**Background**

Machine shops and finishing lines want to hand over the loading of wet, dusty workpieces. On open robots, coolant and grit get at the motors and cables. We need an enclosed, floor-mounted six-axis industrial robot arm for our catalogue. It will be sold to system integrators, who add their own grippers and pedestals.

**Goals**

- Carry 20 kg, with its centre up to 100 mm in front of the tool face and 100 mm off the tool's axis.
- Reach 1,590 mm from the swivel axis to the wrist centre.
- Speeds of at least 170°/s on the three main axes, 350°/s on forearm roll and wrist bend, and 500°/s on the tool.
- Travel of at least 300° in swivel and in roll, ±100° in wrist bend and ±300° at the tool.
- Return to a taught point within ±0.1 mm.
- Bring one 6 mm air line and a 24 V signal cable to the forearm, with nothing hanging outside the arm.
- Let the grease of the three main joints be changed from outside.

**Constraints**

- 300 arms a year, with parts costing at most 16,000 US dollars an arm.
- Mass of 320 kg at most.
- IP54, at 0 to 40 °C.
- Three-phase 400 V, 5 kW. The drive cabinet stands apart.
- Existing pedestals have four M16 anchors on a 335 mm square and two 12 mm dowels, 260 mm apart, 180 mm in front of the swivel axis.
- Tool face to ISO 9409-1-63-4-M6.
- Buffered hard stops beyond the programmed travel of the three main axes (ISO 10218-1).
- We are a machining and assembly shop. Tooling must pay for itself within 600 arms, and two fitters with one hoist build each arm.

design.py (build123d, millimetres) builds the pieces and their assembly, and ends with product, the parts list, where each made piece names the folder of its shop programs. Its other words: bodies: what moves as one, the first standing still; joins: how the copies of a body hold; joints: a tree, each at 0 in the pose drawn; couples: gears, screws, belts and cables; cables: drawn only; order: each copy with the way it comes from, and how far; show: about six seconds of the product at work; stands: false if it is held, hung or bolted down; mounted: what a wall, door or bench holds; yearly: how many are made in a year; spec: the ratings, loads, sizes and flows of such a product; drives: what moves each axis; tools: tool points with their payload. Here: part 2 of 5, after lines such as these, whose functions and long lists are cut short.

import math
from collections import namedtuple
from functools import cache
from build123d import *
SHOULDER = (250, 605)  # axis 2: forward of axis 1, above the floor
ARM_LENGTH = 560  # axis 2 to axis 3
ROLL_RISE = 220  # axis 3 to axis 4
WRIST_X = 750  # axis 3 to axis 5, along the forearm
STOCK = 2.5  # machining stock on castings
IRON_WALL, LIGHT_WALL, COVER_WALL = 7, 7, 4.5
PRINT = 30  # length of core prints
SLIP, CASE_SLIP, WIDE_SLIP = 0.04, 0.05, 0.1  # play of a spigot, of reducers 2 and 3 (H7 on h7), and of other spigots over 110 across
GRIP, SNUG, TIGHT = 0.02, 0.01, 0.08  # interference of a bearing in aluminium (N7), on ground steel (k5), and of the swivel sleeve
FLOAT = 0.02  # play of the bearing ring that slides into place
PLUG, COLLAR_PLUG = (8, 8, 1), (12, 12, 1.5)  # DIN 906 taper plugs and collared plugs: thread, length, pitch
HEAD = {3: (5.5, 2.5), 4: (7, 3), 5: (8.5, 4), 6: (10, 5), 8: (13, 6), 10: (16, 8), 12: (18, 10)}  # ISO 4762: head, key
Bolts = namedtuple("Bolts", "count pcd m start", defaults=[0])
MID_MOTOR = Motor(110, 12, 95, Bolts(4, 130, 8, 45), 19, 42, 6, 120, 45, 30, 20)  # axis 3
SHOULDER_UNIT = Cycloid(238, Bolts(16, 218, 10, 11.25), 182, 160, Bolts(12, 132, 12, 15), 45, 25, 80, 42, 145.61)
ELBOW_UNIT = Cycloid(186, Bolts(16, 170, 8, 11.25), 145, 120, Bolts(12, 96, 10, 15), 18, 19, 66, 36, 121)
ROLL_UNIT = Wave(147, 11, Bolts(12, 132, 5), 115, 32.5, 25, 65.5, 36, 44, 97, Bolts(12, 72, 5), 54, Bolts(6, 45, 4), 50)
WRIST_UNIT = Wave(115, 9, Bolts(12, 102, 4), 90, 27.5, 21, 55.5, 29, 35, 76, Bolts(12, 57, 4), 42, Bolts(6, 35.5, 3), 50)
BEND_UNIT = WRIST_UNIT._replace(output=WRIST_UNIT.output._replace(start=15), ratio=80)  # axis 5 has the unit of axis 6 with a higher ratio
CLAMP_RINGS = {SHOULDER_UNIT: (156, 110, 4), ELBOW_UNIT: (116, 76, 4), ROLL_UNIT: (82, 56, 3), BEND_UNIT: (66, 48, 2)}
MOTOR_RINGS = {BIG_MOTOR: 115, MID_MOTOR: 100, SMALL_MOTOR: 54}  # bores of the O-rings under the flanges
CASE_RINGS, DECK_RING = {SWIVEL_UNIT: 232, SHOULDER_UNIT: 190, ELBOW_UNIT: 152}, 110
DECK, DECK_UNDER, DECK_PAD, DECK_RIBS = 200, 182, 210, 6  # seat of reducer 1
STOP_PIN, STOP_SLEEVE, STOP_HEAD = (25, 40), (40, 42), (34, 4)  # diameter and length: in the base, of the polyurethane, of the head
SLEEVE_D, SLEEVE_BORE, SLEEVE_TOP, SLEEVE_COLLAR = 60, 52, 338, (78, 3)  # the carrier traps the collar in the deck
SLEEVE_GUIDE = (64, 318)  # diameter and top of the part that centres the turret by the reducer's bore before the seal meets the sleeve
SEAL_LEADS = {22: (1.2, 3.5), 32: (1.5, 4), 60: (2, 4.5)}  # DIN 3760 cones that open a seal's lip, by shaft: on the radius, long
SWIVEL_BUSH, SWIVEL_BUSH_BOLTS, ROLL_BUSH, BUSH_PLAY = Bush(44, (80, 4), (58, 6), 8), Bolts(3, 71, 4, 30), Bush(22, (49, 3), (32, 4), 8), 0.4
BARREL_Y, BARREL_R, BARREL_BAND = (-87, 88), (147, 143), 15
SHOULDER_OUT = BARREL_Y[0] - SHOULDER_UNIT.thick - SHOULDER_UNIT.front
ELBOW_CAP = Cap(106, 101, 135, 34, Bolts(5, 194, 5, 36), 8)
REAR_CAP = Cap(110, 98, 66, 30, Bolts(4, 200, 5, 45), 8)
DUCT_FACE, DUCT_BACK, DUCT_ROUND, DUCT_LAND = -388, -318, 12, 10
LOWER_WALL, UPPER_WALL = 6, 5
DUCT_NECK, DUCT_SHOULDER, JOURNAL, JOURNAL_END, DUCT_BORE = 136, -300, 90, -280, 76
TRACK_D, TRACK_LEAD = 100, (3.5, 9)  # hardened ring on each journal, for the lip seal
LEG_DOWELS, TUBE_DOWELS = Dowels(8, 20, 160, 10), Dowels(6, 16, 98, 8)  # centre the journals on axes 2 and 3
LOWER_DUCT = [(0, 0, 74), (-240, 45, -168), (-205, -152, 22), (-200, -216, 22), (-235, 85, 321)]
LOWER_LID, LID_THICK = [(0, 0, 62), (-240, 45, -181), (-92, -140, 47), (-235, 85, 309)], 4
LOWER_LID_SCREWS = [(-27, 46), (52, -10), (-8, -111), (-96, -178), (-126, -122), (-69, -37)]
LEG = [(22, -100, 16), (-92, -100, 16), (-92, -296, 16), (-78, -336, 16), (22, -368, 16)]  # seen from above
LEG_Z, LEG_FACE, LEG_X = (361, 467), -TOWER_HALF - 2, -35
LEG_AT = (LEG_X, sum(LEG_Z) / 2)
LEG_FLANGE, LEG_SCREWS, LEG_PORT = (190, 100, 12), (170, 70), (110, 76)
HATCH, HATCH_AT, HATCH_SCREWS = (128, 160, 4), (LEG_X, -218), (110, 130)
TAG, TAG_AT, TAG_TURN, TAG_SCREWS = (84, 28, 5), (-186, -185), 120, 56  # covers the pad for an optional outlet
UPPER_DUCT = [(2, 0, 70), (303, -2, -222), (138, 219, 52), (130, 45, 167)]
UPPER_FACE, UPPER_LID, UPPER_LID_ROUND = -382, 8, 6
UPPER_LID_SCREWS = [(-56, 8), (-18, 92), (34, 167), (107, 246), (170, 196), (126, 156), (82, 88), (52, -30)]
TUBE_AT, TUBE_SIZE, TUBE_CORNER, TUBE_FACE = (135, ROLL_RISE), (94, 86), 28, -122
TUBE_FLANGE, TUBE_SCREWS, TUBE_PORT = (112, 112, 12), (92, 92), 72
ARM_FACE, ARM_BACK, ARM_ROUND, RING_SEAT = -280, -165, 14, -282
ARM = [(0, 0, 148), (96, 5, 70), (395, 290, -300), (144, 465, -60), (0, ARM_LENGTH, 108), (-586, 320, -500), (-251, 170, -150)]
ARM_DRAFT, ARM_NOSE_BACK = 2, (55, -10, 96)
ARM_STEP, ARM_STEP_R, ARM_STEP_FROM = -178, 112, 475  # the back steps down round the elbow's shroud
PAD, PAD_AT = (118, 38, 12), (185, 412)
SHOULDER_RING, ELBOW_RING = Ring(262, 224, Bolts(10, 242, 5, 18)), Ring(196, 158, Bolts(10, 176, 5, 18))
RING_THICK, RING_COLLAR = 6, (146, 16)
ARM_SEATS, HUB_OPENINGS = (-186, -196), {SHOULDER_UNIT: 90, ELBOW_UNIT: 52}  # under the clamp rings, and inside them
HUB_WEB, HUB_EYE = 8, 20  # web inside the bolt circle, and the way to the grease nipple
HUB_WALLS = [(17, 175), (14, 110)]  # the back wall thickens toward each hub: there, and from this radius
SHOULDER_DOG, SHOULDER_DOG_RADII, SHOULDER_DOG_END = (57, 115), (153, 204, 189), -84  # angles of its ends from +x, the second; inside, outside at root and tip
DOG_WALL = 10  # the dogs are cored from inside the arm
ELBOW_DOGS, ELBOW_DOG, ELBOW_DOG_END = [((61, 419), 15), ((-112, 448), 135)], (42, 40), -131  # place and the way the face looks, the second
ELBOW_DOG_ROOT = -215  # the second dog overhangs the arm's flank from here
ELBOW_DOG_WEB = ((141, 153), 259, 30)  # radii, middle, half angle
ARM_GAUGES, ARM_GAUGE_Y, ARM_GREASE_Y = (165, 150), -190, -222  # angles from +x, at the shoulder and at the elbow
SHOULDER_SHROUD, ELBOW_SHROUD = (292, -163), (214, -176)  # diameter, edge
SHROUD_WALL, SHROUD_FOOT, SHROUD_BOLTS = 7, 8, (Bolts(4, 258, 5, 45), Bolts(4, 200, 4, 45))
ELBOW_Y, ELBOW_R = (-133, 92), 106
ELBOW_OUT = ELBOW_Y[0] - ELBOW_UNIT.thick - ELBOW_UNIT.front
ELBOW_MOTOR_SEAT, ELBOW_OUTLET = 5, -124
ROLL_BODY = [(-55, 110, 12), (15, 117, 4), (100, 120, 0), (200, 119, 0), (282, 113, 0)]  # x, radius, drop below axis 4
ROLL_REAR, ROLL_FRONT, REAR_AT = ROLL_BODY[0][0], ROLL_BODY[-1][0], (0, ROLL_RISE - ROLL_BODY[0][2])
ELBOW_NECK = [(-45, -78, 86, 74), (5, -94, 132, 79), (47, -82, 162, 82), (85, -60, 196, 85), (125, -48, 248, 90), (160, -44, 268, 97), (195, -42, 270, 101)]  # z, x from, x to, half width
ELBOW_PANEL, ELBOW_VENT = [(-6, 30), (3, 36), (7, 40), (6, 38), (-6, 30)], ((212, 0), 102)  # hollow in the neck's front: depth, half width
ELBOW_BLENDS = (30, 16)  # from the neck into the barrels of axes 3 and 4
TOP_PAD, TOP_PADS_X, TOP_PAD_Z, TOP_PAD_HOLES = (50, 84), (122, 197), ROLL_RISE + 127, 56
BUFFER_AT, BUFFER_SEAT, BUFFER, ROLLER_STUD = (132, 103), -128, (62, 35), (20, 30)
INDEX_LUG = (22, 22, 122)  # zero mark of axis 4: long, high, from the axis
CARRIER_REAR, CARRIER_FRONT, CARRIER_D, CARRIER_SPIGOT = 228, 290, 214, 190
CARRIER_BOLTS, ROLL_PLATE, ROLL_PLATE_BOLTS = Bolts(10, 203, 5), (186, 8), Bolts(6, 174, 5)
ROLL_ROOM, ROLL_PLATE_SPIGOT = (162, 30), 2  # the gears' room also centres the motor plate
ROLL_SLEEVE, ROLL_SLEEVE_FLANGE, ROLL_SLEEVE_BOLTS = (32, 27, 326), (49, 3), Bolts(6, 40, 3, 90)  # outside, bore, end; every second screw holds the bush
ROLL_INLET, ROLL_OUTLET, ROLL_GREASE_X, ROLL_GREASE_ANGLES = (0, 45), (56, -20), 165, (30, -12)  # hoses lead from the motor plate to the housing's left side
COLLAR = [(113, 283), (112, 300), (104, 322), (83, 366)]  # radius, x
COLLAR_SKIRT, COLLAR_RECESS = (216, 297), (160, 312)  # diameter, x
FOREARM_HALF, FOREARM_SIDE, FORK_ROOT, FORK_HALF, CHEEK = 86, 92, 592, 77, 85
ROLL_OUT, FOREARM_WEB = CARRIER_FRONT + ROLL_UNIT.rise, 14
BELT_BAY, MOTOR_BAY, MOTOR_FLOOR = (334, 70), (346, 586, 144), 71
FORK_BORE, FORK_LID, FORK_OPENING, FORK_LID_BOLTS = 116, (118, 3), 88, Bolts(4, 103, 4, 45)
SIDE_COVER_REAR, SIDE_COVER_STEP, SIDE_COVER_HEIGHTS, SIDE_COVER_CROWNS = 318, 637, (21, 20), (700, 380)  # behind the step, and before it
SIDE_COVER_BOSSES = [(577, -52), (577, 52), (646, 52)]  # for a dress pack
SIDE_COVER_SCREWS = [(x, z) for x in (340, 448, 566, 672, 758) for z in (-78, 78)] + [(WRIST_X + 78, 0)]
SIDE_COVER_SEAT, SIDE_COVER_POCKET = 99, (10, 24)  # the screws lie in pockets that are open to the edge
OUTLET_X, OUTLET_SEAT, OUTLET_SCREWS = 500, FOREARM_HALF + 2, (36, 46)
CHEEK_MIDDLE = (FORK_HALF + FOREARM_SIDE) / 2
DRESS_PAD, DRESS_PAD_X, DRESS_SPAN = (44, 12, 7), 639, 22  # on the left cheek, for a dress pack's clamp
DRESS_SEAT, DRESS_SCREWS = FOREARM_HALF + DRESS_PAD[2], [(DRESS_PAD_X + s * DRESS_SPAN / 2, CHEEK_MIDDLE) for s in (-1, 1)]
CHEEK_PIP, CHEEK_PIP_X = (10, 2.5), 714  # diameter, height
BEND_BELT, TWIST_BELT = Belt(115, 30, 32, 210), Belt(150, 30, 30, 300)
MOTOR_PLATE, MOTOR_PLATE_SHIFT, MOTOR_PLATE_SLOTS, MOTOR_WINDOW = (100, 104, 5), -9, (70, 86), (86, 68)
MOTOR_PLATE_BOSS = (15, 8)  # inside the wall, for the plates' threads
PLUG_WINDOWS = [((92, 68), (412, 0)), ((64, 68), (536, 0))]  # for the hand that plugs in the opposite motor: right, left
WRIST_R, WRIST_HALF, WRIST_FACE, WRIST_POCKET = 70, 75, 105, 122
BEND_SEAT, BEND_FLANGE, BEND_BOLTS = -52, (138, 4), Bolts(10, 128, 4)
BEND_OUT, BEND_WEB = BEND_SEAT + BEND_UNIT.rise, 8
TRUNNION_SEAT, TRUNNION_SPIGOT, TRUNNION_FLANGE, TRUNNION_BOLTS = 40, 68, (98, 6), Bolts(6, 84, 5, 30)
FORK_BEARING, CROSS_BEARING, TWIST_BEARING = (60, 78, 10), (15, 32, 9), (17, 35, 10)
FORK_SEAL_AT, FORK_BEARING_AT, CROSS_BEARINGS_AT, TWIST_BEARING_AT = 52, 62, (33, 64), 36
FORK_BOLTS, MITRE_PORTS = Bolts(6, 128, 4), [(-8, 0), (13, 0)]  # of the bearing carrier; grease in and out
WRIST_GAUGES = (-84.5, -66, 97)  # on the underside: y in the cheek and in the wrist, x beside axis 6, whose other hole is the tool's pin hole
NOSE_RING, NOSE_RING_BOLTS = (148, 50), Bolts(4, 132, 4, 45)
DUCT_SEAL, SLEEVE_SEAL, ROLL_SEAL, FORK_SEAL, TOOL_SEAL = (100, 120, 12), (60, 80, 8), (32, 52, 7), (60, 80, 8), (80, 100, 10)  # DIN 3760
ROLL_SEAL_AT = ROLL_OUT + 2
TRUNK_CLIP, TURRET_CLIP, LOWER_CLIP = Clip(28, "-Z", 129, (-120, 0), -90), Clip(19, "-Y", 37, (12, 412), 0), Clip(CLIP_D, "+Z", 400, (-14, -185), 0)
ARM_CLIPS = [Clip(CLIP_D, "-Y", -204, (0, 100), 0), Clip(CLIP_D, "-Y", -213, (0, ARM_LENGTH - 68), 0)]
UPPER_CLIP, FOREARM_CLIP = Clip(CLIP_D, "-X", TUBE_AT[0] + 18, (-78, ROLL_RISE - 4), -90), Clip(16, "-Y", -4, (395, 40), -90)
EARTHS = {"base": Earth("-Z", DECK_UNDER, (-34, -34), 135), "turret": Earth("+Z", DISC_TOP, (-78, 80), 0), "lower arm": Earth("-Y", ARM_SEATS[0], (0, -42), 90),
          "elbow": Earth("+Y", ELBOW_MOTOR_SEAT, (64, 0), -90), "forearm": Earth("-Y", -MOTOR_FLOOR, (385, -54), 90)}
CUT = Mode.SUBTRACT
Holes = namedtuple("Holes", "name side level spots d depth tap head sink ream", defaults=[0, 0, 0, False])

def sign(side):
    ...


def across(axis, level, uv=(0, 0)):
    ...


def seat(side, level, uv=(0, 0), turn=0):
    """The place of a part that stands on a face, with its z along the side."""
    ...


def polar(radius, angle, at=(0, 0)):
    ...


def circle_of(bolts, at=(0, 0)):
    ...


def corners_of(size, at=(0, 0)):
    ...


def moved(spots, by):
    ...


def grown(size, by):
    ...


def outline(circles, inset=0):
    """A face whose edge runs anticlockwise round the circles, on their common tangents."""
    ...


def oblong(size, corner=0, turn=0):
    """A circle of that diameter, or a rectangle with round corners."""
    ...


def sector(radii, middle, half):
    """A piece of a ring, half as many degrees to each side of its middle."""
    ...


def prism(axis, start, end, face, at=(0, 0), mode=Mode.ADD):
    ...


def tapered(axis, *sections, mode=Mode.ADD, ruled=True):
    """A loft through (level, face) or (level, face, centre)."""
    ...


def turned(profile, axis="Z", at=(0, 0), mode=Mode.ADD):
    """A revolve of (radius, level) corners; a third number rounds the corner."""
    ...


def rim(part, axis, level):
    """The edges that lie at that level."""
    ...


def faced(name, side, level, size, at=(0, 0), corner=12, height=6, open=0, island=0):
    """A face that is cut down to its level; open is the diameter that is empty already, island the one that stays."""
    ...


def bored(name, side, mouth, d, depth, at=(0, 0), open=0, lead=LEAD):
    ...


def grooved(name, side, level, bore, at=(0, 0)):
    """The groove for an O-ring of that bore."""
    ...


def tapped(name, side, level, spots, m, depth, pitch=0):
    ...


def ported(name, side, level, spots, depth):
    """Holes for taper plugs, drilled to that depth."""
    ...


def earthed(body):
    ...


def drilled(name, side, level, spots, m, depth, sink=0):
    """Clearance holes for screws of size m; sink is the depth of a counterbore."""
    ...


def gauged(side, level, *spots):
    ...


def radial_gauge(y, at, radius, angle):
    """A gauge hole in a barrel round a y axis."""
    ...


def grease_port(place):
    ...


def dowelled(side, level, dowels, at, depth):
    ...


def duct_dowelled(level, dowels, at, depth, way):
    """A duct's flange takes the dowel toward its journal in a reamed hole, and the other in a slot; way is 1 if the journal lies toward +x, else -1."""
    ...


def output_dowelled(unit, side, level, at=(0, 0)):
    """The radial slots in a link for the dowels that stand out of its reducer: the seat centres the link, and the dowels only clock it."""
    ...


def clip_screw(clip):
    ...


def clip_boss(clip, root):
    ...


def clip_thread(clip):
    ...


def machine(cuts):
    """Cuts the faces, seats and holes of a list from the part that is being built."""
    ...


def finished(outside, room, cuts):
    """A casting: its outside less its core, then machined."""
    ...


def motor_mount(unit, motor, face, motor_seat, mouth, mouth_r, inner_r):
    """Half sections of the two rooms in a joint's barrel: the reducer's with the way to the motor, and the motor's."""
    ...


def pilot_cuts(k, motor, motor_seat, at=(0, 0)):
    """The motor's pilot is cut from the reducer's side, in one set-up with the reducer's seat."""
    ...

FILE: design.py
# ---- Cable ducts
@cache
def duct_leg(wall=0):
    with BuildPart() as leg:
        prism("Z", LEG_Z[0] + wall, LEG_Z[1] - 2 * wall, outline(LEG, wall))
        fillet(rim(leg, "Z", LEG_Z[0] + wall) + rim(leg, "Z", LEG_Z[1] - 2 * wall), 10 - wall)
        split(bisect_by=across("Y", LEG_FACE - LEG_FLANGE[2] + (0 if wall else 1)), keep=Keep.TOP)
    return leg.part


def duct_neck(at):
    turned([(0, DUCT_BACK - 4), (DUCT_NECK / 2, DUCT_BACK - 4), (DUCT_NECK / 2 - 1, DUCT_SHOULDER + STOCK), (JOURNAL / 2 + STOCK, DUCT_SHOULDER + STOCK), (JOURNAL / 2 + STOCK, JOURNAL_END + STOCK), (0, JOURNAL_END + STOCK)], "Y", at)


def duct_throat(at):
    """The cable's way through the neck, flared toward the duct."""
    turned([(0, DUCT_BACK - 15), (DUCT_NECK / 2 - 9, DUCT_BACK - 15), (DUCT_NECK / 2 - 9, DUCT_SHOULDER - 10), (DUCT_BORE / 2, DUCT_SHOULDER - 6, 6), (DUCT_BORE / 2, JOURNAL_END + PRINT), (0, JOURNAL_END + PRINT)], "Y", at)


def journal_cuts(at):
    return [faced("end of the neck", "+Y", JOURNAL_END, JOURNAL + 12, at, open=DUCT_BORE), faced("journal", "+Y", DUCT_SHOULDER, DUCT_NECK + 10, at, height=JOURNAL_END - DUCT_SHOULDER, island=JOURNAL - SLIP)]


TAG_SPOTS = [polar(s * TAG_SCREWS / 2, TAG_TURN, moved([TAG_AT], SHOULDER)[0]) for s in (-1, 1)]


@cache
def lower_duct_outside():
    with BuildPart() as duct:
        prism("Y", DUCT_FACE + 2, DUCT_BACK, outline(LOWER_DUCT), SHOULDER)
        fillet(rim(duct, "Y", DUCT_FACE + 2), DUCT_ROUND - 2)
        fillet(rim(duct, "Y", DUCT_BACK), 5)
        prism("Y", DUCT_FACE - STOCK, DUCT_FACE + 5, outline(LOWER_LID), SHOULDER)
        prism("Y", DUCT_FACE - STOCK, DUCT_FACE + 8, oblong(TAG, TAG[1], TAG_TURN), moved([TAG_AT], SHOULDER)[0])
        duct_neck(SHOULDER)
        add(duct_leg())
        prism("Z", LEG_Z[1] - 6, LEG_Z[1] + 2 + STOCK, oblong(HATCH, 10), HATCH_AT)
        prism("Y", LEG_FACE - LEG_FLANGE[2], LEG_FACE + STOCK, oblong(grown(LEG_FLANGE, 2), 12), LEG_AT)
    return duct.part


@cache
def lower_duct_room():
    with BuildPart() as room:
        prism("Y", DUCT_FACE + DUCT_LAND, DUCT_BACK - LOWER_WALL, outline(LOWER_DUCT, LOWER_WALL), SHOULDER)
        fillet(room.edges().filter_by(Axis.Y, reverse=True), 4)
        prism("Y", DUCT_FACE - PRINT, DUCT_FACE + 20, outline(LOWER_LID, 17), SHOULDER)
        duct_throat(SHOULDER)
        add(duct_leg(LOWER_WALL))
        prism("X", 15, 48, oblong((52, 76), 6), (DUCT_BACK - LOWER_WALL - 25, sum(LEG_Z) / 2 + 1))
        clip_boss(LOWER_CLIP, LEG_Z[0])
        prism("Z", LEG_Z[1] - 20, LEG_Z[1] + PRINT, oblong(grown(HATCH_SCREWS, -9), 14), HATCH_AT)
        prism("Y", LEG_FACE - 30, LEG_FACE + PRINT, oblong(LEG_PORT, 20), LEG_AT)
    return room.part


LOWER_DUCT_CUTS = [
    faced("lid seat", "-Y", DUCT_FACE, (310, 320), (SHOULDER[0] - 80, SHOULDER[1] - 85)),
    tapped("lid screws", "-Y", DUCT_FACE, moved(LOWER_LID_SCREWS, SHOULDER) + TAG_SPOTS, 5, 12),
    clip_thread(LOWER_CLIP),
    faced("flange", "+Y", LEG_FACE, grown(LEG_FLANGE, 14), LEG_AT),
    *journal_cuts(SHOULDER),
    drilled("flange holes", "+Y", LEG_FACE, corners_of(LEG_SCREWS, LEG_AT), 8, LEG_FLANGE[2] + 1),
    *duct_dowelled(LEG_FACE, LEG_DOWELS, LEG_AT, LEG_FLANGE[2] + 2, 1),
    faced("hatch seat", "+Z", LEG_Z[1] + 2, grown(HATCH, 3), HATCH_AT),
    tapped("hatch screws", "+Z", LEG_Z[1] + 2, corners_of(HATCH_SCREWS, HATCH_AT), 5, 16),
]


def make_lower_duct():
    return finished(lower_duct_outside(), lower_duct_room(), LOWER_DUCT_CUTS)


def upper_tube(wall, start, end):
    tapered("Y", *[(y, oblong((size - 2 * wall, size - 2 * wall), TUBE_CORNER - wall + extra), TUBE_AT) for y, size, extra in zip((start, end), TUBE_SIZE, (14, 0))])


@cache
def upper_duct_outside():
    with BuildPart() as duct:
        prism("Y", UPPER_FACE - STOCK, DUCT_BACK, outline(UPPER_DUCT))
        fillet(rim(duct, "Y", DUCT_BACK), 5)
        duct_neck((0, 0))
        upper_tube(0, DUCT_BACK - 8, TUBE_FACE - 6)
        prism("Y", TUBE_FACE - TUBE_FLANGE[2], TUBE_FACE + STOCK, oblong(TUBE_FLANGE, 10), TUBE_AT)
    return duct.part


@cache
def upper_duct_room():
    with BuildPart() as room:
        prism("Y", UPPER_FACE + DUCT_LAND, DUCT_BACK - UPPER_WALL, outline(UPPER_DUCT, UPPER_WALL))
        fillet(room.edges().filter_by(Axis.Y, reverse=True), 4)
        prism("Y", UPPER_FACE - PRINT, UPPER_FACE + 20, outline(UPPER_DUCT, 21))
        duct_throat((0, 0))
        upper_tube(UPPER_WALL + 1, DUCT_BACK - 15, TUBE_FACE + PRINT)
    return room.part


UPPER_DUCT_CUTS = [
    faced("lid seat", "-Y", UPPER_FACE, (290, 370), (60, 100)),
    tapped("lid screws", "-Y", UPPER_FACE, UPPER_LID_SCREWS, 5, 12),
    faced("flange", "+Y", TUBE_FACE, grown(TUBE_FLANGE, 10), TUBE_AT),
    *journal_cuts((0, 0)),
    drilled("flange holes", "+Y", TUBE_FACE, corners_of(TUBE_SCREWS, TUBE_AT), 6, TUBE_FLANGE[2] + 1),
    *duct_dowelled(TUBE_FACE, TUBE_DOWELS, TUBE_AT, TUBE_DOWELS.length - TUBE_DOWELS.sunk + 1.5, -1),
]


def make_upper_duct():
    return finished(upper_duct_outside(), upper_duct_room(), UPPER_DUCT_CUTS)


# ---- Lower arm
ARM_PARTING = ARM_FACE + ARM_ROUND
ARM_HUBS = [((0, 0), SHOULDER_RING, SHOULDER_UNIT, SHOULDER_OUT, ARM_SEATS[0]), ((0, ARM_LENGTH), ELBOW_RING, ELBOW_UNIT, ELBOW_OUT, ARM_SEATS[1])]
ARM_BACK_OUTLINE = [ARM[0], ARM_NOSE_BACK, *ARM[2:]]
ARM_ENDS = [ARM[0], ARM[4]]  # the outline's circles round axes 2 and 3


def shoulder_dog(start, wall=0):
    """The lug's outside, or with a wall the room in it."""
    inner, root, tip = SHOULDER_DOG_RADII
    middle, half, sections = sum(SHOULDER_DOG) / 2, (SHOULDER_DOG[1] - SHOULDER_DOG[0]) / 2 - math.degrees(wall / inner), []
    for level, radii, draft in ((start, (inner - 1.5, root), 0.3), (SHOULDER_DOG_END - wall, (inner, tip), -0.3)):
        with BuildSketch() as section:
            add(sector((radii[0] + wall, radii[1] - wall), middle, half + draft))
            fillet(section.vertices(), 4)
        sections.append((level, section.face()))
    tapered("Y", *sections)


def elbow_dogs(start, wall=0):
    """The blocks' outsides, or with a wall the rooms in them."""
    root, tip = grown(ELBOW_DOG, -wall), grown(ELBOW_DOG, -wall - 1)
    for at, turn in ELBOW_DOGS:
        tapered("Y", (start, oblong(root, 8, turn), at), (ELBOW_DOG_END - wall, oblong(tip, 7, turn), at))
    at, turn = ELBOW_DOGS[1]
    tapered("Y", (ELBOW_DOG_ROOT, oblong(root, 8, turn), (at[0] + ELBOW_DOG[0], at[1])), (start, oblong(root, 8, turn), at))


@cache
def lower_arm_outside():
    with BuildPart() as arm:
        prism("Y", ARM_FACE, ARM_PARTING, outline(ARM))
        fillet(rim(arm, "Y", ARM_FACE), ARM_ROUND - 1)
        tapered("Y", (ARM_PARTING, outline(ARM)), *[(ARM_BACK - rise, outline(ARM_BACK_OUTLINE, ARM_DRAFT + inset)) for rise, inset in ((5, 0), (1.5, 1.5), (0, 5))])
        turned([(0, ARM_STEP), (ARM_STEP_R, ARM_STEP), (ARM_STEP_R + 1, ARM_BACK + 1), (0, ARM_BACK + 1)], "Y", (0, ARM_LENGTH), CUT)
        tapered("Y", *[(y, oblong((300, 2 * (ARM_LENGTH + 40 - ARM_STEP_FROM) + draft)), (0, ARM_LENGTH + 40)) for y, draft in ((ARM_STEP, 0), (ARM_BACK + 1, 2))], mode=CUT)
        for z in PAD_AT:
            tapered("Y", (ARM_FACE + 1, oblong(PAD, PAD[1]), (0, z)), (ARM_FACE - PAD[2], oblong(grown(PAD, -3), PAD[1]), (0, z)))
        fillet(rim(arm, "Y", ARM_FACE - PAD[2]), 3)
        for at, ring, unit, out, _ in ARM_HUBS:
            turned([(0, RING_SEAT - STOCK), (ring.rim / 2 - 1, RING_SEAT - STOCK), (ring.rim / 2, ARM_FACE + 2), (0, ARM_FACE + 2)], "Y", at)
            turned([(0, ARM_STEP - 2), (unit.carrier / 2 + 9, ARM_STEP - 2), (unit.carrier / 2 + 8, out + 3 + STOCK), (0, out + 3 + STOCK)], "Y", at)
        shoulder_dog(ARM_BACK - 4)
        elbow_dogs(ARM_BACK - 4)
        (inner, outer), *arc = ELBOW_DOG_WEB
        tapered("Y", (ARM_BACK - 4, sector((inner - 1.5, outer + 1.5), *arc), (0, ARM_LENGTH)), (ELBOW_DOG_END - 6, sector((inner, outer), *arc), (0, ARM_LENGTH)))
    return arm.part


@cache
def lower_arm_room():
    with BuildPart() as room:
        tapered("Y", (ARM_FACE + LIGHT_WALL, outline(ARM, LIGHT_WALL + 1)), (ARM_BACK - LIGHT_WALL, outline(ARM_BACK_OUTLINE, LIGHT_WALL + ARM_DRAFT)))
        fillet(rim(room, "Y", ARM_FACE + LIGHT_WALL), 7)
        turned([(0, ARM_STEP - LIGHT_WALL), (ARM_STEP_R + 4, ARM_STEP - LIGHT_WALL), (ARM_STEP_R + 14, ARM_BACK), (0, ARM_BACK)], "Y", (0, ARM_LENGTH), CUT)
        prism("Z", ARM_STEP_FROM - LIGHT_WALL - 1, ARM_LENGTH, oblong((300, 40)), (0, ARM_STEP - LIGHT_WALL + 20), CUT)
        for (at, ring, unit, out, heads), (thick, reach), back in zip(ARM_HUBS, HUB_WALLS, (ARM_BACK, ARM_STEP)):
            turned([(0, ARM_FACE), (ring.rim / 2 + 4, ARM_FACE), (ring.rim / 2 - 2, ARM_FACE + 14), (0, ARM_FACE + 14)], "Y", at, CUT)
            boss = CLAMP_RINGS[unit][0] / 2 - 0.5
            turned([(0, heads - STOCK), (boss, heads - STOCK), (boss + 5, back - thick), (reach, back - LIGHT_WALL + 0.5), (reach, ARM_BACK), (0, ARM_BACK)], "Y", at, CUT)
            prism("Y", RING_SEAT - PRINT, ARM_FACE + 20, oblong(ring.spigot - 2 * STOCK), at)
            for start, end in ((heads - 10, heads + HUB_WEB), (heads + 2 * HUB_WEB, out + PRINT)):
                prism("Y", start, end, oblong(HUB_OPENINGS[unit]), at)
            prism("Y", heads, out, oblong(HUB_EYE), at)
        for (*at, radius), angle in zip(ARM_ENDS, ARM_GAUGES):
            prism("Y", ARM_GAUGE_Y - 9, ARM_BACK, oblong(18), polar(radius - 5, angle, at), CUT)
        prism("Y", ARM_SEATS[0] - STOCK, ARM_SEATS[0] + HUB_WEB + 1, oblong(20), EARTHS["lower arm"].at, CUT)
        for clip in ARM_CLIPS:
            clip_boss(clip, ARM_BACK)
        shoulder_dog(ARM_BACK - 12, DOG_WALL)
        elbow_dogs(ARM_BACK - 8, DOG_WALL)
    return room.part


ARM_GREASE = [seat("-X", -radius, (ARM_GREASE_Y, z)) for _, z, radius in ARM_ENDS]
LOWER_ARM_CUTS = [earthed("lower arm"), *[clip_thread(clip) for clip in ARM_CLIPS], *[grease_port(at) for at in ARM_GREASE],
                  *[radial_gauge(ARM_GAUGE_Y, at, radius - ARM_DRAFT, angle) for (*at, radius), angle in zip(ARM_ENDS, ARM_GAUGES)]]
for at, ring, unit, out, heads in ARM_HUBS:
    LOWER_ARM_CUTS += [
        drilled("fixture holes", "-Y", heads + HUB_WEB, circle_of(Bolts(4, HUB_OPENINGS[unit] - 14, 6, 45), at), 6, HUB_WEB + 1),
        faced("ring seat", "-Y", RING_SEAT, ring.rim + 12, at, height=13, open=ring.spigot - 2 * STOCK),
        bored("ring pilot", "-Y", RING_SEAT, ring.spigot, 6, at, open=ring.spigot - 2 * STOCK),
        faced("seat of the clamp ring", "-Y", heads, CLAMP_RINGS[unit][0] + 4, at, open=HUB_OPENINGS[unit]),
        tapped("ring screws", "-Y", RING_SEAT, circle_of(ring.bolts, at), 5, 12),
        faced("boss", "+Y", out + 3, unit.carrier + 24, at, open=HUB_OPENINGS[unit]),
        bored("seat of the carrier", "+Y", out + 3, unit.carrier + WIDE_SLIP, 3, at, open=HUB_OPENINGS[unit]),
        drilled("carrier bolts", "+Y", out, circle_of(unit.output, at), unit.output.m, out - heads + 1),
        *output_dowelled(unit, "+Y", out, at),
    ]


def make_lower_arm():
    return finished(lower_arm_outside(), lower_arm_room(), LOWER_ARM_CUTS)


# ---- Elbow housing
def roll_barrel(wall, start, end, mode=Mode.ADD):
    """The swelling body round axis 4."""
    levels = [start, *[row[0] for row in ROLL_BODY[1:-1]], end]
    tapered("X", *[(x, oblong(2 * (r - wall)), (0, ROLL_RISE - drop)) for x, (_, r, drop) in zip(levels, ROLL_BODY)], mode=mode, ruled=False)

def elbow_neck(wall):
    front = 2.2 * wall  # the front leans
    tapered("Z", *[(z, oblong((x1 - front - x0 - wall, 2 * (half - wall)), 34 - wall), ((x0 + wall + x1 - front) / 2, 0)) for z, x0, x1, half in ELBOW_NECK], ruled=False)


def elbow_hollow(behind=0, mode=Mode.ADD):
    tapered("Z", *[(z, oblong((60, 2 * half), 12), (x1 + 30 - depth - behind, 0)) for (z, _, x1, _), (depth, half) in zip(ELBOW_NECK, ELBOW_PANEL)], ruled=False, mode=mode)


def elbow_panel():
    """The hollow in the neck's front, which ends at the barrels."""
    with BuildPart() as panel:
        elbow_hollow()
        prism("Y", *ELBOW_Y, oblong(2 * ELBOW_R + 2), mode=CUT)
        roll_barrel(-1, ROLL_REAR, ROLL_FRONT + PRINT, CUT)
    return panel.part


@cache
def elbow_outside():
    near, far = ELBOW_Y
    with BuildPart() as housing:
        elbow_neck(0)
        turned([(0, near - STOCK), (ELBOW_R + 1.5, near - STOCK), (ELBOW_R + 1.5, near + 13), (ELBOW_R, near + 15), (ELBOW_R, far + STOCK), (0, far + STOCK)], "Y")
        fillet(housing.edges(Select.NEW), ELBOW_BLENDS[0])
        roll_barrel(0, ROLL_REAR - STOCK, ROLL_FRONT + STOCK)
        fillet(housing.edges(Select.NEW), ELBOW_BLENDS[1])
        add(elbow_panel(), mode=CUT)
        prism("Y", TUBE_FACE - STOCK, -80, oblong(grown(TUBE_FLANGE, 1), 11), TUBE_AT)
        for x in TOP_PADS_X:
            prism("Z", TOP_PAD_Z - 30, TOP_PAD_Z + STOCK, oblong(TOP_PAD, 10), (x, 0))
        turned([(0, BUFFER_SEAT - STOCK), (BUFFER[0] / 2 - 8, BUFFER_SEAT - STOCK), (BUFFER[0] / 2 - 6, -100, 20), (BUFFER[0] / 2 + 4, -78), (0, -78)], "Y", BUFFER_AT)
        prism("Y", -INDEX_LUG[2], -100, oblong(INDEX_LUG[:2], 4), (ROLL_FRONT - INDEX_LUG[0] / 2 - 1, ROLL_RISE))
    return housing.part


@cache
def elbow_room():
    gear, drive = motor_mount(ELBOW_UNIT, MID_MOTOR, ELBOW_Y[0], ELBOW_MOTOR_SEAT, ELBOW_Y[1], 88, ELBOW_R - LIGHT_WALL)
    with BuildPart() as room:
        elbow_neck(LIGHT_WALL)
        elbow_hollow(1.7 * LIGHT_WALL, CUT)  # the core follows the hollow
        roll_barrel(LIGHT_WALL, ROLL_REAR + 12, ROLL_FRONT - 19)
        prism("Y", -100, 100, oblong(2 * ELBOW_R - 32), mode=CUT)
        tapered("Z", (ELBOW_VENT[1] - 20, oblong(36), ELBOW_VENT[0]), (ELBOW_VENT[1] + 12, oblong(30), ELBOW_VENT[0]), mode=CUT)
        prism("Y", TUBE_FACE, TUBE_FACE + 20, oblong(TUBE_FLANGE, 10), TUBE_AT, CUT)
        prism("Y", TUBE_FACE - PRINT, -80, oblong((TUBE_PORT, TUBE_PORT), 22), TUBE_AT)
        prism("X", ROLL_REAR - PRINT, ROLL_REAR + 20, oblong(REAR_CAP.bolts.pcd - 20), REAR_AT)
        prism("X", ROLL_FRONT - 30, ROLL_FRONT + PRINT, oblong(CARRIER_SPIGOT - 2 * STOCK), (0, ROLL_RISE))
        turned([(0, BUFFER_SEAT + 46), (BUFFER[0] / 2 - 16, BUFFER_SEAT + 46, 6), (BUFFER[0] / 2 - 11, -60), (0, -60)], "Y", BUFFER_AT)
        y, z = clip_screw(UPPER_CLIP)
        prism("X", UPPER_CLIP.level, UPPER_CLIP.level + 12, oblong((60, 20), 20), (y - 20, z), CUT)
        turned(gear, "Y")
        turned(drive, "Y")
    return room.part


PILOT_3 = pilot_cuts(3, MID_MOTOR, ELBOW_MOTOR_SEAT)
ROLL_GREASE = [Pos(ROLL_GREASE_X, 0, ROLL_RISE) * Rot(angle, 0, 0) * seat("+Y", ROLL_BODY[2][1] + 1) for angle in ROLL_GREASE_ANGLES]
ELBOW_CUTS = [
    faced("face for reducer 3", "-Y", ELBOW_Y[0], 2 * ELBOW_R + 10, open=ELBOW_UNIT.body - 2 * STOCK),
    bored("seat of reducer 3", "-Y", ELBOW_Y[0], ELBOW_UNIT.body + CASE_SLIP, 30, open=ELBOW_UNIT.body - 2 * STOCK),
    grooved("groove for reducer 3", "-Y", ELBOW_Y[0], CASE_RINGS[ELBOW_UNIT]),
    PILOT_3[0],
    faced("way to the grease outlet", "-Y", ELBOW_Y[0] + 32, (12, 11), (4 - ELBOW_UNIT.body / 2, 0), corner=5.2, height=32),
    faced("duct pad", "-Y", TUBE_FACE, grown(TUBE_FLANGE, 4), TUBE_AT),
    faced("buffer seat", "-Y", BUFFER_SEAT, BUFFER[0], BUFFER_AT),
    tapped("case bolts of reducer 3", "-Y", ELBOW_Y[0], circle_of(ELBOW_UNIT.bolts), 8, 18),
    tapped("shroud screws", "-Y", ELBOW_Y[0], circle_of(SHROUD_BOLTS[1]), 4, 12),
    tapped("duct screws", "-Y", TUBE_FACE, corners_of(TUBE_SCREWS, TUBE_AT), 6, 15),
    dowelled("-Y", TUBE_FACE, TUBE_DOWELS, TUBE_AT, TUBE_DOWELS.sunk + 0.5),
    tapped("buffer stud", "-Y", BUFFER_SEAT, [BUFFER_AT], ROLLER_STUD[0], ROLLER_STUD[1] + 4),
    gauged("-Y", -INDEX_LUG[2], (ROLL_FRONT - INDEX_LUG[0] / 2 - 1, ROLL_RISE)),
    faced("cap seat", "+Y", ELBOW_Y[1], 2 * ELBOW_R + 22, open=174),
    faced("seat of motor 3", "+Y", ELBOW_MOTOR_SEAT, MID_MOTOR.bolts.pcd + 24, open=MID_MOTOR.pilot - 2 * STOCK),
    PILOT_3[1],
    grooved("groove for motor 3", "+Y", ELBOW_MOTOR_SEAT, MOTOR_RINGS[MID_MOTOR]),
    earthed("elbow"),
    tapped("screws of motor 3", "+Y", ELBOW_MOTOR_SEAT, circle_of(MID_MOTOR.bolts), 8, 25),
    tapped("cap screws", "+Y", ELBOW_Y[1], circle_of(ELBOW_CAP.bolts), 5, 10),
    faced("front face", "+X", ROLL_FRONT, 2 * INDEX_LUG[2] + 8, (0, ROLL_RISE), open=CARRIER_SPIGOT - 2 * STOCK),
    bored("seat of the roll carrier", "+X", ROLL_FRONT, CARRIER_SPIGOT, 21, (0, ROLL_RISE), open=CARRIER_SPIGOT - 2 * STOCK),
    tapped("carrier screws", "+X", ROLL_FRONT, circle_of(CARRIER_BOLTS, (0, ROLL_RISE)), 5, 13.5),
    faced("rear face", "-X", ROLL_REAR, 2 * REAR_CAP.mouth + 4, REAR_AT, open=REAR_CAP.bolts.pcd - 20),
    tapped("rear cap screws", "-X", ROLL_REAR, circle_of(REAR_CAP.bolts, REAR_AT), 5, 9),
    faced("equipment pads", "+Z", TOP_PAD_Z, grown((TOP_PADS_X[1] - TOP_PADS_X[0] + TOP_PAD[0], TOP_PAD[1]), 10), (sum(TOP_PADS_X) / 2, 0)),
    tapped("equipment threads", "+Z", TOP_PAD_Z, [(x, s * TOP_PAD_HOLES / 2) for x in TOP_PADS_X for s in (-1, 1)], 6, 9),
    faced("breather seat", "-Z", ELBOW_VENT[1], 22, ELBOW_VENT[0], height=24),
    tapped("breather", "-Z", ELBOW_VENT[1], [ELBOW_VENT[0]], COLLAR_PLUG[0], 16, COLLAR_PLUG[2]),
]
ELBOW_PORTS = [
    ported("grease outlet", "-X", -ELBOW_R - 2, [(ELBOW_OUTLET, 0)], ELBOW_R - ELBOW_UNIT.body / 2 + 4),
    *[grease_port(at) for at in ROLL_GREASE],
    clip_thread(UPPER_CLIP),
    radial_gauge(ELBOW_Y[0] + 6.5, (0, 0), ELBOW_R + 1.5, ARM_GAUGES[1]),
]


def make_elbow_housing():
    return finished(elbow_outside(), elbow_room(), ELBOW_CUTS + ELBOW_PORTS)


# ---- Forearm
BEND_MOTOR_X, TWIST_MOTOR_X = WRIST_X - BEND_BELT.centres, WRIST_X - TWIST_BELT.centres
COLLAR_REAR = COLLAR[0][1]
MOTOR_SIDES = [("-Y", BEND_MOTOR_X), ("+Y", TWIST_MOTOR_X)]
BELT_BAY_SIZE = (WRIST_X + BELT_BAY[1] - BELT_BAY[0], 2 * BELT_BAY[1])
BELT_BAY_AT = (BELT_BAY[0] + BELT_BAY_SIZE[0] / 2, 0)
MOTOR_BAY_AT, MOTOR_BAY_SIZE = (sum(MOTOR_BAY[:2]) / 2, 0), (MOTOR_BAY[1] - MOTOR_BAY[0], MOTOR_BAY[2])


def cheek_outline(rear, corner, inset=0):
    return outline([(WRIST_X, 0, FOREARM_HALF), (rear + corner, FOREARM_HALF - corner, corner), (rear + corner, corner - FOREARM_HALF, corner)], inset)


@cache
def forearm_outside():
    with BuildPart() as forearm:
        prism("Y", -FOREARM_SIDE - STOCK, FOREARM_SIDE + STOCK, cheek_outline(SIDE_COVER_REAR - 2, 14))
        prism("Z", -100, 100, oblong((400, 2 * FORK_HALF), 14), (FORK_ROOT + 198, 0), CUT)
        prism("X", FORK_ROOT - 4, FORK_ROOT + STOCK, oblong(FORK_LID[0]))
        turned([(0, COLLAR_REAR - STOCK), (COLLAR[0][0], COLLAR_REAR - STOCK), *[(*p, 50) for p in COLLAR[1:-1]], COLLAR[-1], (0, COLLAR[-1][1])], "X")
        prism("Y", -INDEX_LUG[2], -90, oblong((INDEX_LUG[0] - 6, INDEX_LUG[1]), 4), (COLLAR_REAR + INDEX_LUG[0] / 2 - 2, 0))
        prism("Z", FOREARM_HALF - 2, OUTLET_SEAT + STOCK, oblong(grown(OUTLET_SCREWS, 6), 6), (OUTLET_X, 0))
        prism("Z", FOREARM_HALF - 2, DRESS_SEAT + STOCK, oblong(DRESS_PAD, 4), (DRESS_PAD_X, CHEEK_MIDDLE))
        turned([(0, FOREARM_HALF - 2), (CHEEK_PIP[0] / 2, FOREARM_HALF - 2), (CHEEK_PIP[0] / 2, FOREARM_HALF + CHEEK_PIP[1], 2), (0, FOREARM_HALF + CHEEK_PIP[1])], "Z", (CHEEK_PIP_X, CHEEK_MIDDLE))
    return forearm.part


@cache
def forearm_room():
    with BuildPart() as room:
        prism("X", ROLL_OUT + FOREARM_WEB - 1, FORK_ROOT - 10, oblong((2 * (MOTOR_FLOOR - LIGHT_WALL), 2 * FOREARM_HALF - 12), 10))
        prism("X", ROLL_OUT, ROLL_OUT + FOREARM_WEB + STOCK, oblong(CLAMP_RINGS[ROLL_UNIT][0] - 1), mode=CUT)
        x, z = clip_screw(FOREARM_CLIP)
        prism("Y", FOREARM_CLIP.level, MOTOR_FLOOR, oblong((40, 16), 16, 90), (x, z + 12), CUT)
        for side, x in MOTOR_SIDES:
            for spot in corners_of(MOTOR_PLATE_SLOTS, (x + MOTOR_PLATE_SHIFT, 0)):
                prism("Y", sign(side) * (MOTOR_FLOOR - LIGHT_WALL - MOTOR_PLATE_BOSS[1]), sign(side) * MOTOR_FLOOR, oblong(MOTOR_PLATE_BOSS[0]), spot, CUT)
        d, floor = COLLAR_RECESS  # the skirt is cast full, as a pad for the risers
        turned([(0, COLLAR_REAR - PRINT), (d / 2 + 6, COLLAR_REAR - PRINT), (d / 2 + 6, COLLAR_SKIRT[1] - STOCK), (d / 2, floor, 3), (ROLL_UNIT.shaft / 2 + 2, floor), (ROLL_UNIT.shaft / 2 + 2, ROLL_OUT + 20), (0, ROLL_OUT + 20)], "X")
        prism("X", FORK_ROOT - 20, FORK_ROOT + PRINT, oblong(FORK_OPENING))
        prism("Z", FOREARM_HALF - 15, OUTLET_SEAT + PRINT, oblong(24), (OUTLET_X, 0))
        prism("Y", -FOREARM_SIDE - PRINT, FOREARM_SIDE + PRINT, oblong(FORK_BORE - 2 * STOCK), (WRIST_X, 0))
        prism("X", FORK_ROOT + 20, WRIST_X, oblong(60))
        for (side, x), (window, at) in zip(MOTOR_SIDES, PLUG_WINDOWS):
            prism("Y", sign(side) * 50, sign(side) * FOREARM_SIDE, oblong(window, 16), at)
            prism("Y", sign(side) * (MOTOR_FLOOR + STOCK), sign(side) * (FOREARM_SIDE + PRINT), oblong(grown(MOTOR_BAY_SIZE, -STOCK), 12), MOTOR_BAY_AT)
            prism("Y", sign(side) * (CHEEK + STOCK), sign(side) * (FOREARM_SIDE + PRINT), oblong(grown(BELT_BAY_SIZE, -STOCK), BELT_BAY[1]), BELT_BAY_AT)
            prism("Y", sign(side) * 50, sign(side) * FOREARM_SIDE, oblong(MOTOR_WINDOW, 6), (x + MOTOR_PLATE_SHIFT, 0))
    return room.part


FOREARM_CUTS = [
    faced("collar", "-X", COLLAR_REAR, 2 * INDEX_LUG[2] + 8, open=COLLAR_RECESS[0]),
    bored("skirt", "-X", COLLAR_REAR, COLLAR_SKIRT[0], COLLAR_SKIRT[1] - COLLAR_REAR, open=COLLAR_RECESS[0]),
    bored("seat of the roll output", "-X", COLLAR_RECESS[1], ROLL_UNIT.face + SLIP, ROLL_OUT - COLLAR_RECESS[1], open=ROLL_UNIT.shaft),
    bored("seat of the sleeve seal", "-X", ROLL_OUT, ROLL_SEAL[1], ROLL_SEAL_AT + ROLL_SEAL[2] - ROLL_OUT, open=ROLL_UNIT.shaft),
    drilled("output bolts", "-X", ROLL_OUT, circle_of(ROLL_UNIT.output), 5, FOREARM_WEB + STOCK + 1),
    faced("outlet seat", "+Z", OUTLET_SEAT, grown(OUTLET_SCREWS, 12), (OUTLET_X, 0)),
    tapped("outlet screws", "+Z", OUTLET_SEAT, corners_of(OUTLET_SCREWS, (OUTLET_X, 0)), 4, 10),
    faced("dress pack pad", "+Z", DRESS_SEAT, grown(DRESS_PAD, 8), (DRESS_PAD_X, CHEEK_MIDDLE)),
    tapped("dress pack threads", "+Z", DRESS_SEAT, DRESS_SCREWS, 5, 10),
    faced("lid seat", "+X", FORK_ROOT, FORK_LID[0] + 2, open=FORK_OPENING),
    tapped("lid screws", "+X", FORK_ROOT, circle_of(FORK_LID_BOLTS), 4, 12),
]
for side, x in MOTOR_SIDES:
    s = sign(side)
    FOREARM_CUTS += [
        faced("cover seat", side, s * FOREARM_SIDE, (540, 2 * FOREARM_HALF + 24), (SIDE_COVER_REAR + 267, 0), corner=11, height=18),
        faced("belt bay", side, s * CHEEK, BELT_BAY_SIZE, BELT_BAY_AT, corner=BELT_BAY[1], height=FOREARM_SIDE - CHEEK),
        faced("motor bay", side, s * MOTOR_FLOOR, MOTOR_BAY_SIZE, MOTOR_BAY_AT, height=FOREARM_SIDE - MOTOR_FLOOR),
        bored("bore of axis 5", side, s * CHEEK, FORK_BORE, CHEEK - FORK_HALF + 1, (WRIST_X, 0), open=FORK_BORE - 2 * STOCK),
        tapped("cover screws", side, s * FOREARM_SIDE, SIDE_COVER_SCREWS, 4, 10),
        tapped("carrier screws", side, s * CHEEK, circle_of(FORK_BOLTS if s > 0 else BEND_BOLTS, (WRIST_X, 0)), 4, 10),
        tapped("motor plate screws", side, s * MOTOR_FLOOR, corners_of(MOTOR_PLATE_SLOTS, (x + MOTOR_PLATE_SHIFT, 0)), 5, 12),
    ]
FOREARM_CUTS += [
    earthed("forearm"),
    Holes("way to the clip's screw", "-Y", -MOTOR_FLOOR, [clip_screw(FOREARM_CLIP)], 12, LIGHT_WALL + 2),
    gauged("-Y", -INDEX_LUG[2], (COLLAR_REAR + INDEX_LUG[0] / 2 - 2, 0)),
]
FOREARM_PORTS = [clip_thread(FOREARM_CLIP), gauged("-Z", -FOREARM_HALF, (WRIST_X, WRIST_GAUGES[0]))]
CLAMP_SEAT = faced("seat of the clamp ring", "+X", ROLL_OUT + FOREARM_WEB, CLAMP_RINGS[ROLL_UNIT][0] + 1, height=STOCK + 1)


def make_forearm():
    return finished(forearm_outside(), forearm_room(), [*FOREARM_CUTS, *FOREARM_PORTS, CLAMP_SEAT])


def crowned(height, crown, wall):
    with BuildPart() as shell:
        tapered("Z", (0, cheek_outline(SIDE_COVER_REAR, 14, wall)), (SIDE_COVER_HEIGHTS[0] + 1, cheek_outline(SIDE_COVER_REAR, 14, wall + 2)))
        prism("X", SIDE_COVER_REAR - 10, WRIST_X + 100, Rot(0, 0, -90) * oblong(2 * (crown - wall)), (0, height - crown), Mode.INTERSECT)
        fillet(shell.faces().sort_by(Axis.Z)[-1].edges(), 2 if wall else 5)
    return shell.part


@cache
def side_cover_body(wall=0):
    """The crowned cover on its mouth at z = 0, or with a wall the room in it."""
    rear, front = (crowned(height, crown, wall) for height, crown in zip(SIDE_COVER_HEIGHTS, SIDE_COVER_CROWNS))
    top = SIDE_COVER_HEIGHTS[0]
    with BuildPart() as cover:
        add(rear)
        split(bisect_by=Plane((SIDE_COVER_STEP - wall, 0, top), z_dir=(1, 0, 0.6)), keep=Keep.BOTTOM)
        add(front)
        prism("Z", 0, -PRINT if wall else -STOCK, cheek_outline(SIDE_COVER_REAR, 14, wall))
        for spot in SIDE_COVER_BOSSES:
            tapered("Z", (10, oblong(16 if wall else 17), spot), (top, oblong(17 if wall else 16), spot), mode=CUT if wall else Mode.ADD)
        if wall:  # bosses of the screws
            for spot in SIDE_COVER_SCREWS:
                prism("Z", -STOCK, top, oblong(15), spot, CUT)
    return cover.part


def screw_pocket(spot):
    """Reaches from the screw out over the nearest edge."""
    (wide, long), depth = SIDE_COVER_POCKET, FOREARM_SIDE + SIDE_COVER_HEIGHTS[0] - SIDE_COVER_SEAT
    angle = math.copysign(90, spot[1]) if spot[1] else 0
    return faced("screw pocket", "+Z", SIDE_COVER_HEIGHTS[0] - depth, (wide, long) if angle else (long, wide), polar((long - wide) / 2, angle, spot), corner=4.5, height=depth)


SIDE_COVER_CUTS = [
    faced("mouth", "-Z", 0, (545, 2 * FOREARM_HALF + 24), (SIDE_COVER_REAR + 259, 0)),
    *[screw_pocket(spot) for spot in SIDE_COVER_SCREWS],
    drilled("screw holes", "+Z", SIDE_COVER_SEAT - FOREARM_SIDE, SIDE_COVER_SCREWS, 4, SIDE_COVER_SEAT - FOREARM_SIDE + 1),
    tapped("dress pack threads", "+Z", SIDE_COVER_HEIGHTS[0], SIDE_COVER_BOSSES, 5, 6),
]


def make_side_cover():
    return finished(side_cover_body(), side_cover_body(4), SIDE_COVER_CUTS)


# ---- Wrist body, round the wrist centre
@cache
def wrist_outside():
    with BuildPart() as wrist:
        turned([(0, -WRIST_HALF), (WRIST_R, -WRIST_HALF, 3), (WRIST_R + 1, 0), (WRIST_R, WRIST_HALF, 3), (0, WRIST_HALF)], "Y")
        turned([(0, 20), (54, 20), (60, 70, 25), (WRIST_HALF, 90, 6), (WRIST_HALF, WRIST_FACE + STOCK), (0, WRIST_FACE + STOCK)], "X")
    return wrist.part


@cache
def wrist_room():
    pocket, chamber, far = WRIST_POCKET / 2, TRUNNION_SPIGOT / 2 - STOCK, WRIST_HALF + PRINT
    with BuildPart() as room:
        turned([(0, -far), (pocket, -far), (pocket, BEND_OUT - 3, 3), (20, BEND_OUT - 3), (20, BEND_OUT + BEND_WEB + STOCK), (chamber, BEND_OUT + BEND_WEB + STOCK), (chamber, TRUNNION_SEAT + STOCK), (pocket, TRUNNION_SEAT + STOCK, 3), (pocket, far), (0, far)], "Y")
        prism("Y", BEND_OUT + BEND_WEB + STOCK, TRUNNION_SEAT - 16, oblong(2 * (WRIST_R - LIGHT_WALL)))
        prism("X", chamber - 4, WRIST_R, oblong(TWIST_BEARING[1] + 26), mode=CUT)  # boss of the twist shaft's bearing
        turned([(0, 20), (14, 20), (14, 60), (24, 60), (24, WRIST_FACE - 27), (WRIST_UNIT.body / 2 - STOCK, WRIST_FACE - 27), (WRIST_UNIT.body / 2 - STOCK, WRIST_FACE + PRINT), (0, WRIST_FACE + PRINT)], "X")
    return room.part


TWIST_SEAT = (TWIST_BEARING_AT + TWIST_BEARING[2] + 1, TWIST_BEARING_AT - 0.5)  # reducer 6 locates the shaft, so this bearing floats
WRIST_CUTS = [
    faced("front face", "+X", WRIST_FACE, 2 * WRIST_HALF + 16, open=WRIST_UNIT.body - 2 * STOCK),
    bored("seat of reducer 6", "+X", WRIST_FACE, WRIST_UNIT.body + SLIP, WRIST_UNIT.depth + 1.5, open=48),
    bored("room for the twist shaft", "+X", WRIST_FACE - WRIST_UNIT.depth - 1.5, 52, 18, open=28, lead=0),
    bored("way to the bearing seat", "+X", WRIST_FACE - WRIST_UNIT.depth - 19.5, TWIST_BEARING[1] + 11, WRIST_FACE - WRIST_UNIT.depth - 19.5 - TWIST_SEAT[0], open=28, lead=0),
    bored("bearing seat", "+X", TWIST_SEAT[0], TWIST_BEARING[1] + FLOAT, TWIST_SEAT[0] - TWIST_SEAT[1], open=28),
    bored("way for the mitre gear", "+X", TWIST_SEAT[1], TWIST_BEARING[1] - 2, 10, open=28, lead=0),
    tapped("screws of reducer 6", "+X", WRIST_FACE, circle_of(WRIST_UNIT.bolts), 4, 12.5),
    tapped("ring screws", "+X", WRIST_FACE, circle_of(NOSE_RING_BOLTS), 4, 10),
    bored("seat of the bend output", "-Y", BEND_OUT - 3, BEND_UNIT.face + SLIP, 3, open=40),
    drilled("output bolts", "-Y", BEND_OUT, circle_of(BEND_UNIT.output), 4, BEND_WEB + 1),
    *output_dowelled(BEND_UNIT, "-Y", BEND_OUT),
    faced("trunnion seat", "+Y", TRUNNION_SEAT, TRUNNION_FLANGE[0] + 8, open=TRUNNION_SPIGOT - 2 * STOCK),
    bored("gear chamber", "+Y", TRUNNION_SEAT, TRUNNION_SPIGOT, TRUNNION_SEAT - BEND_OUT - BEND_WEB, open=40),
    tapped("trunnion screws", "+Y", TRUNNION_SEAT, circle_of(TRUNNION_BOLTS), 5, 11.5),
    ported("grease ports", "-X", -WRIST_R - 1, MITRE_PORTS, 13),
    gauged("-Z", -WRIST_R - 0.5, (0, WRIST_GAUGES[1])),
    gauged("-Z", -WRIST_HALF, (WRIST_GAUGES[2], 0)),
]


def make_wrist_body():
    return finished(wrist_outside(), wrist_room(), WRIST_CUTS)


# ---- Turned pieces: a half section of (radius, z) corners round z, and what the mill adds
Round = namedtuple("Round", "profile cuts", defaults=[()])


def broken(profile, edge=0.5):
    """The half section, anticlockwise, with a lead-in chamfer on each outer corner that is not rounded."""
    out = []
    for before, here, after in zip(profile[-1:] + profile[:-1], profile, profile[1:] + profile[:1]):
        a, p, b = Vector(before[:2]), Vector(here[:2]), Vector(after[:2])
        if len(here) == 2 and here[0] > 0 and (p - a).cross(b - p).Z > 0.9 * (p - a).length * (b - p).length and min((p - a).length, (b - p).length) > 2.2 * edge:
            out += [tuple(p + (q - p).normalized() * edge)[:2] for q in (a, b)]
        else:
            out.append(here)
    return out


def lathed(piece):
    with BuildPart() as part:
        turned(broken(piece.profile))
        machine(piece.cuts)
    return part.part


def led(d, end, way=1):
    """The two corners of the cone at the end of a seal's shaft, from the track outward."""
    off, long = SEAL_LEADS[round(d)]
    return [(d / 2, end - way * long), (d / 2 - off, end)]


def liner(bush, sleeve_bore, sleeve_end, cuts):
    """A sleeve's bush, with the seat of its flange at z = 0."""
    inner, outer, (wide, thick), (nose, long), end = bush.bore / 2, (sleeve_bore - BUSH_PLAY) / 2, bush.flange, bush.nose, sleeve_end + bush.beyond
    return Round([(inner, -thick - long, nose / 2 - inner - 1), (nose / 2, -thick - long), (nose / 2, -thick), (wide / 2, -thick), (wide / 2, 0), (outer, 0), (outer, end), (inner, end, round(outer - inner - 0.8, 1))], cuts)


def shroud(size, unit, face, bolts):
    """A ring round the reducer's flange, on screws of its own; where the ring is too narrow for a foot, they are sunk in it."""
    r, high, pilot = size[0] / 2, face - size[1], unit.flange / 2 + 0.1
    if r - pilot < 2 * SHROUD_WALL:
        return Round([(pilot, 0), (r, 0), (r, high), (pilot, high)], [drilled("screw holes", "+Z", high, circle_of(bolts), bolts.m, high + 1, sink=high - SHROUD_FOOT)])
    profile = [(pilot, 0), (r, 0), (r, high), (r - SHROUD_WALL, high), (r - SHROUD_WALL, SHROUD_FOOT), (pilot, SHROUD_FOOT)]
    return Round(profile, [drilled("screw holes", "+Z", SHROUD_FOOT, circle_of(bolts), bolts.m, SHROUD_FOOT + 1)])


def hub_ring(ring):
    spigot, seal, (collar, high) = (ring.spigot - WIDE_SLIP) / 2, DUCT_SEAL[1] / 2, RING_COLLAR
    profile = [(seal - 7, -4), (spigot, -4), (spigot, 0), (ring.rim / 2, 0), (ring.rim / 2, RING_THICK), (collar / 2, RING_THICK), (collar / 2, high), (seal, high), (seal, high - DUCT_SEAL[2]), (seal - 7, high - DUCT_SEAL[2])]
    return Round(profile, [drilled("screw holes", "+Z", RING_THICK, circle_of(ring.bolts), ring.bolts.m, RING_THICK + 1)])


SHOULDER_SHROUD_SHAPE, ELBOW_SHROUD_SHAPE = shroud(SHOULDER_SHROUD, SHOULDER_UNIT, BARREL_Y[0], SHROUD_BOLTS[0]), shroud(ELBOW_SHROUD, ELBOW_UNIT, ELBOW_Y[0], SHROUD_BOLTS[1])
SHOULDER_RING_SHAPE, ELBOW_RING_SHAPE = hub_ring(SHOULDER_RING), hub_ring(ELBOW_RING)
TRACK_LENGTH = JOURNAL_END - DUCT_SHOULDER
SEAL_TRACK_SHAPE = Round([(JOURNAL / 2, 0), (TRACK_D / 2, 0), (TRACK_D / 2, TRACK_LENGTH - TRACK_LEAD[1]), (TRACK_D / 2 - TRACK_LEAD[0], TRACK_LENGTH), (JOURNAL / 2, TRACK_LENGTH)])
STOP_TOP = STOP_SLEEVE[1] + STOP_HEAD[1]
STOP_PIN_SHAPE = Round(
    [(0, -STOP_PIN[1]), ((STOP_PIN[0] - SLIP) / 2, -STOP_PIN[1]), ((STOP_PIN[0] - SLIP) / 2, STOP_SLEEVE[1]), (STOP_HEAD[0] / 2, STOP_SLEEVE[1]), (STOP_HEAD[0] / 2, STOP_TOP), (0, STOP_TOP)],
    [tapped("drawing thread", "+Z", STOP_TOP, [(0, 0)], 10, 12)])

SLEEVE_GRIP, SLEEVE_LENGTH, GUIDE_LENGTH = DECK - SLEEVE_COLLAR[1] - DECK_UNDER, SLEEVE_TOP - DECK_UNDER, SLEEVE_GUIDE[1] - DECK_UNDER
SWIVEL_GUIDE_END, SWIVEL_TRACK = (SLEEVE_GUIDE[0] / 2, GUIDE_LENGTH - 6), [((SLEEVE_D - SLIP) / 2, GUIDE_LENGTH), *led(SLEEVE_D - SLIP, SLEEVE_LENGTH)]
SWIVEL_SLEEVE_SHAPE = Round(
    [(SLEEVE_BORE / 2, 0.5), (SLEEVE_D / 2 - 0.3, 0.5), ((SLEEVE_D + TIGHT) / 2, 2.5), ((SLEEVE_D + TIGHT) / 2, SLEEVE_GRIP), (SLEEVE_COLLAR[0] / 2, SLEEVE_GRIP), (SLEEVE_COLLAR[0] / 2, DECK - DECK_UNDER - 0.1),
     (SLEEVE_GUIDE[0] / 2, DECK - DECK_UNDER - 0.1), SWIVEL_GUIDE_END, *SWIVEL_TRACK, (SLEEVE_BORE / 2, SLEEVE_LENGTH)])
SWIVEL_BUSH_SHAPE = liner(SWIVEL_BUSH, SLEEVE_BORE, SLEEVE_LENGTH, [drilled("screw holes", "+Z", 0, circle_of(SWIVEL_BUSH_BOLTS), 4, SWIVEL_BUSH.flange[1] + 1)])
ROLL_MOTOR_SEAT = CARRIER_REAR - ROLL_PLATE[1]
ROLL_SLEEVE_LENGTH, ROLL_SLEEVE_SPOTS, ROLL_BUSH_SPOTS = ROLL_SLEEVE[2] - ROLL_MOTOR_SEAT, circle_of(ROLL_SLEEVE_BOLTS)[::2], circle_of(ROLL_SLEEVE_BOLTS)[1::2]
ROLL_TRACK = [((ROLL_SLEEVE[0] - SLIP) / 2, 0), *led(ROLL_SLEEVE[0] - SLIP, ROLL_SLEEVE_LENGTH)]
ROLL_SLEEVE_SHAPE = Round(
    [(ROLL_SLEEVE[1] / 2, -ROLL_SLEEVE_FLANGE[1]), (ROLL_SLEEVE_FLANGE[0] / 2, -ROLL_SLEEVE_FLANGE[1]), (ROLL_SLEEVE_FLANGE[0] / 2, 0), *ROLL_TRACK, (ROLL_SLEEVE[1] / 2, ROLL_SLEEVE_LENGTH)],
    [drilled("screw holes", "-Z", -ROLL_SLEEVE_FLANGE[1], circle_of(ROLL_SLEEVE_BOLTS), 3, ROLL_SLEEVE_FLANGE[1] + 1)])

ROLL_BUSH_SHAPE = liner(ROLL_BUSH, ROLL_SLEEVE[1], ROLL_SLEEVE_FLANGE[1] + ROLL_SLEEVE_LENGTH, [
    drilled("screw holes", "+Z", 0, ROLL_BUSH_SPOTS, 3, ROLL_BUSH.flange[1] + 1), Holes("room for the sleeve's screws", "+Z", 0, ROLL_SLEEVE_SPOTS, HEAD[3][0] + 1, ROLL_BUSH.flange[1] + 1)])

CARRIER_LENGTH, CARRIER_STEP = CARRIER_FRONT - CARRIER_REAR, ROLL_FRONT - CARRIER_REAR
ROLL_CARRIER_SHAPE = Round(
    [(ROLL_ROOM[0] / 2, 0), (ROLL_PLATE[0] / 2, 0), (ROLL_PLATE[0] / 2, CARRIER_STEP - 12), ((CARRIER_SPIGOT - WIDE_SLIP) / 2, CARRIER_STEP - 12), ((CARRIER_SPIGOT - WIDE_SLIP) / 2, CARRIER_STEP),
     (CARRIER_D / 2, CARRIER_STEP), (CARRIER_D / 2, CARRIER_LENGTH), ((ROLL_UNIT.body + WIDE_SLIP) / 2, CARRIER_LENGTH), ((ROLL_UNIT.body + WIDE_SLIP) / 2, ROLL_ROOM[1]), (ROLL_ROOM[0] / 2, ROLL_ROOM[1])],
    [drilled("flange holes", "+Z", CARRIER_LENGTH, circle_of(CARRIER_BOLTS), 5, CARRIER_LENGTH - CARRIER_STEP + 1), tapped("screws of reducer 4", "+Z", CARRIER_LENGTH, circle_of(ROLL_UNIT.bolts), 5, 12),
     tapped("plate screws", "-Z", 0, circle_of(ROLL_PLATE_BOLTS), 5, 11)])

CARRIER_FACE, FORK_SPIGOT = CHEEK + BEND_FLANGE[1], (FORK_BORE - WIDE_SLIP) / 2  # both cheeks' carriers are built inward from their faces
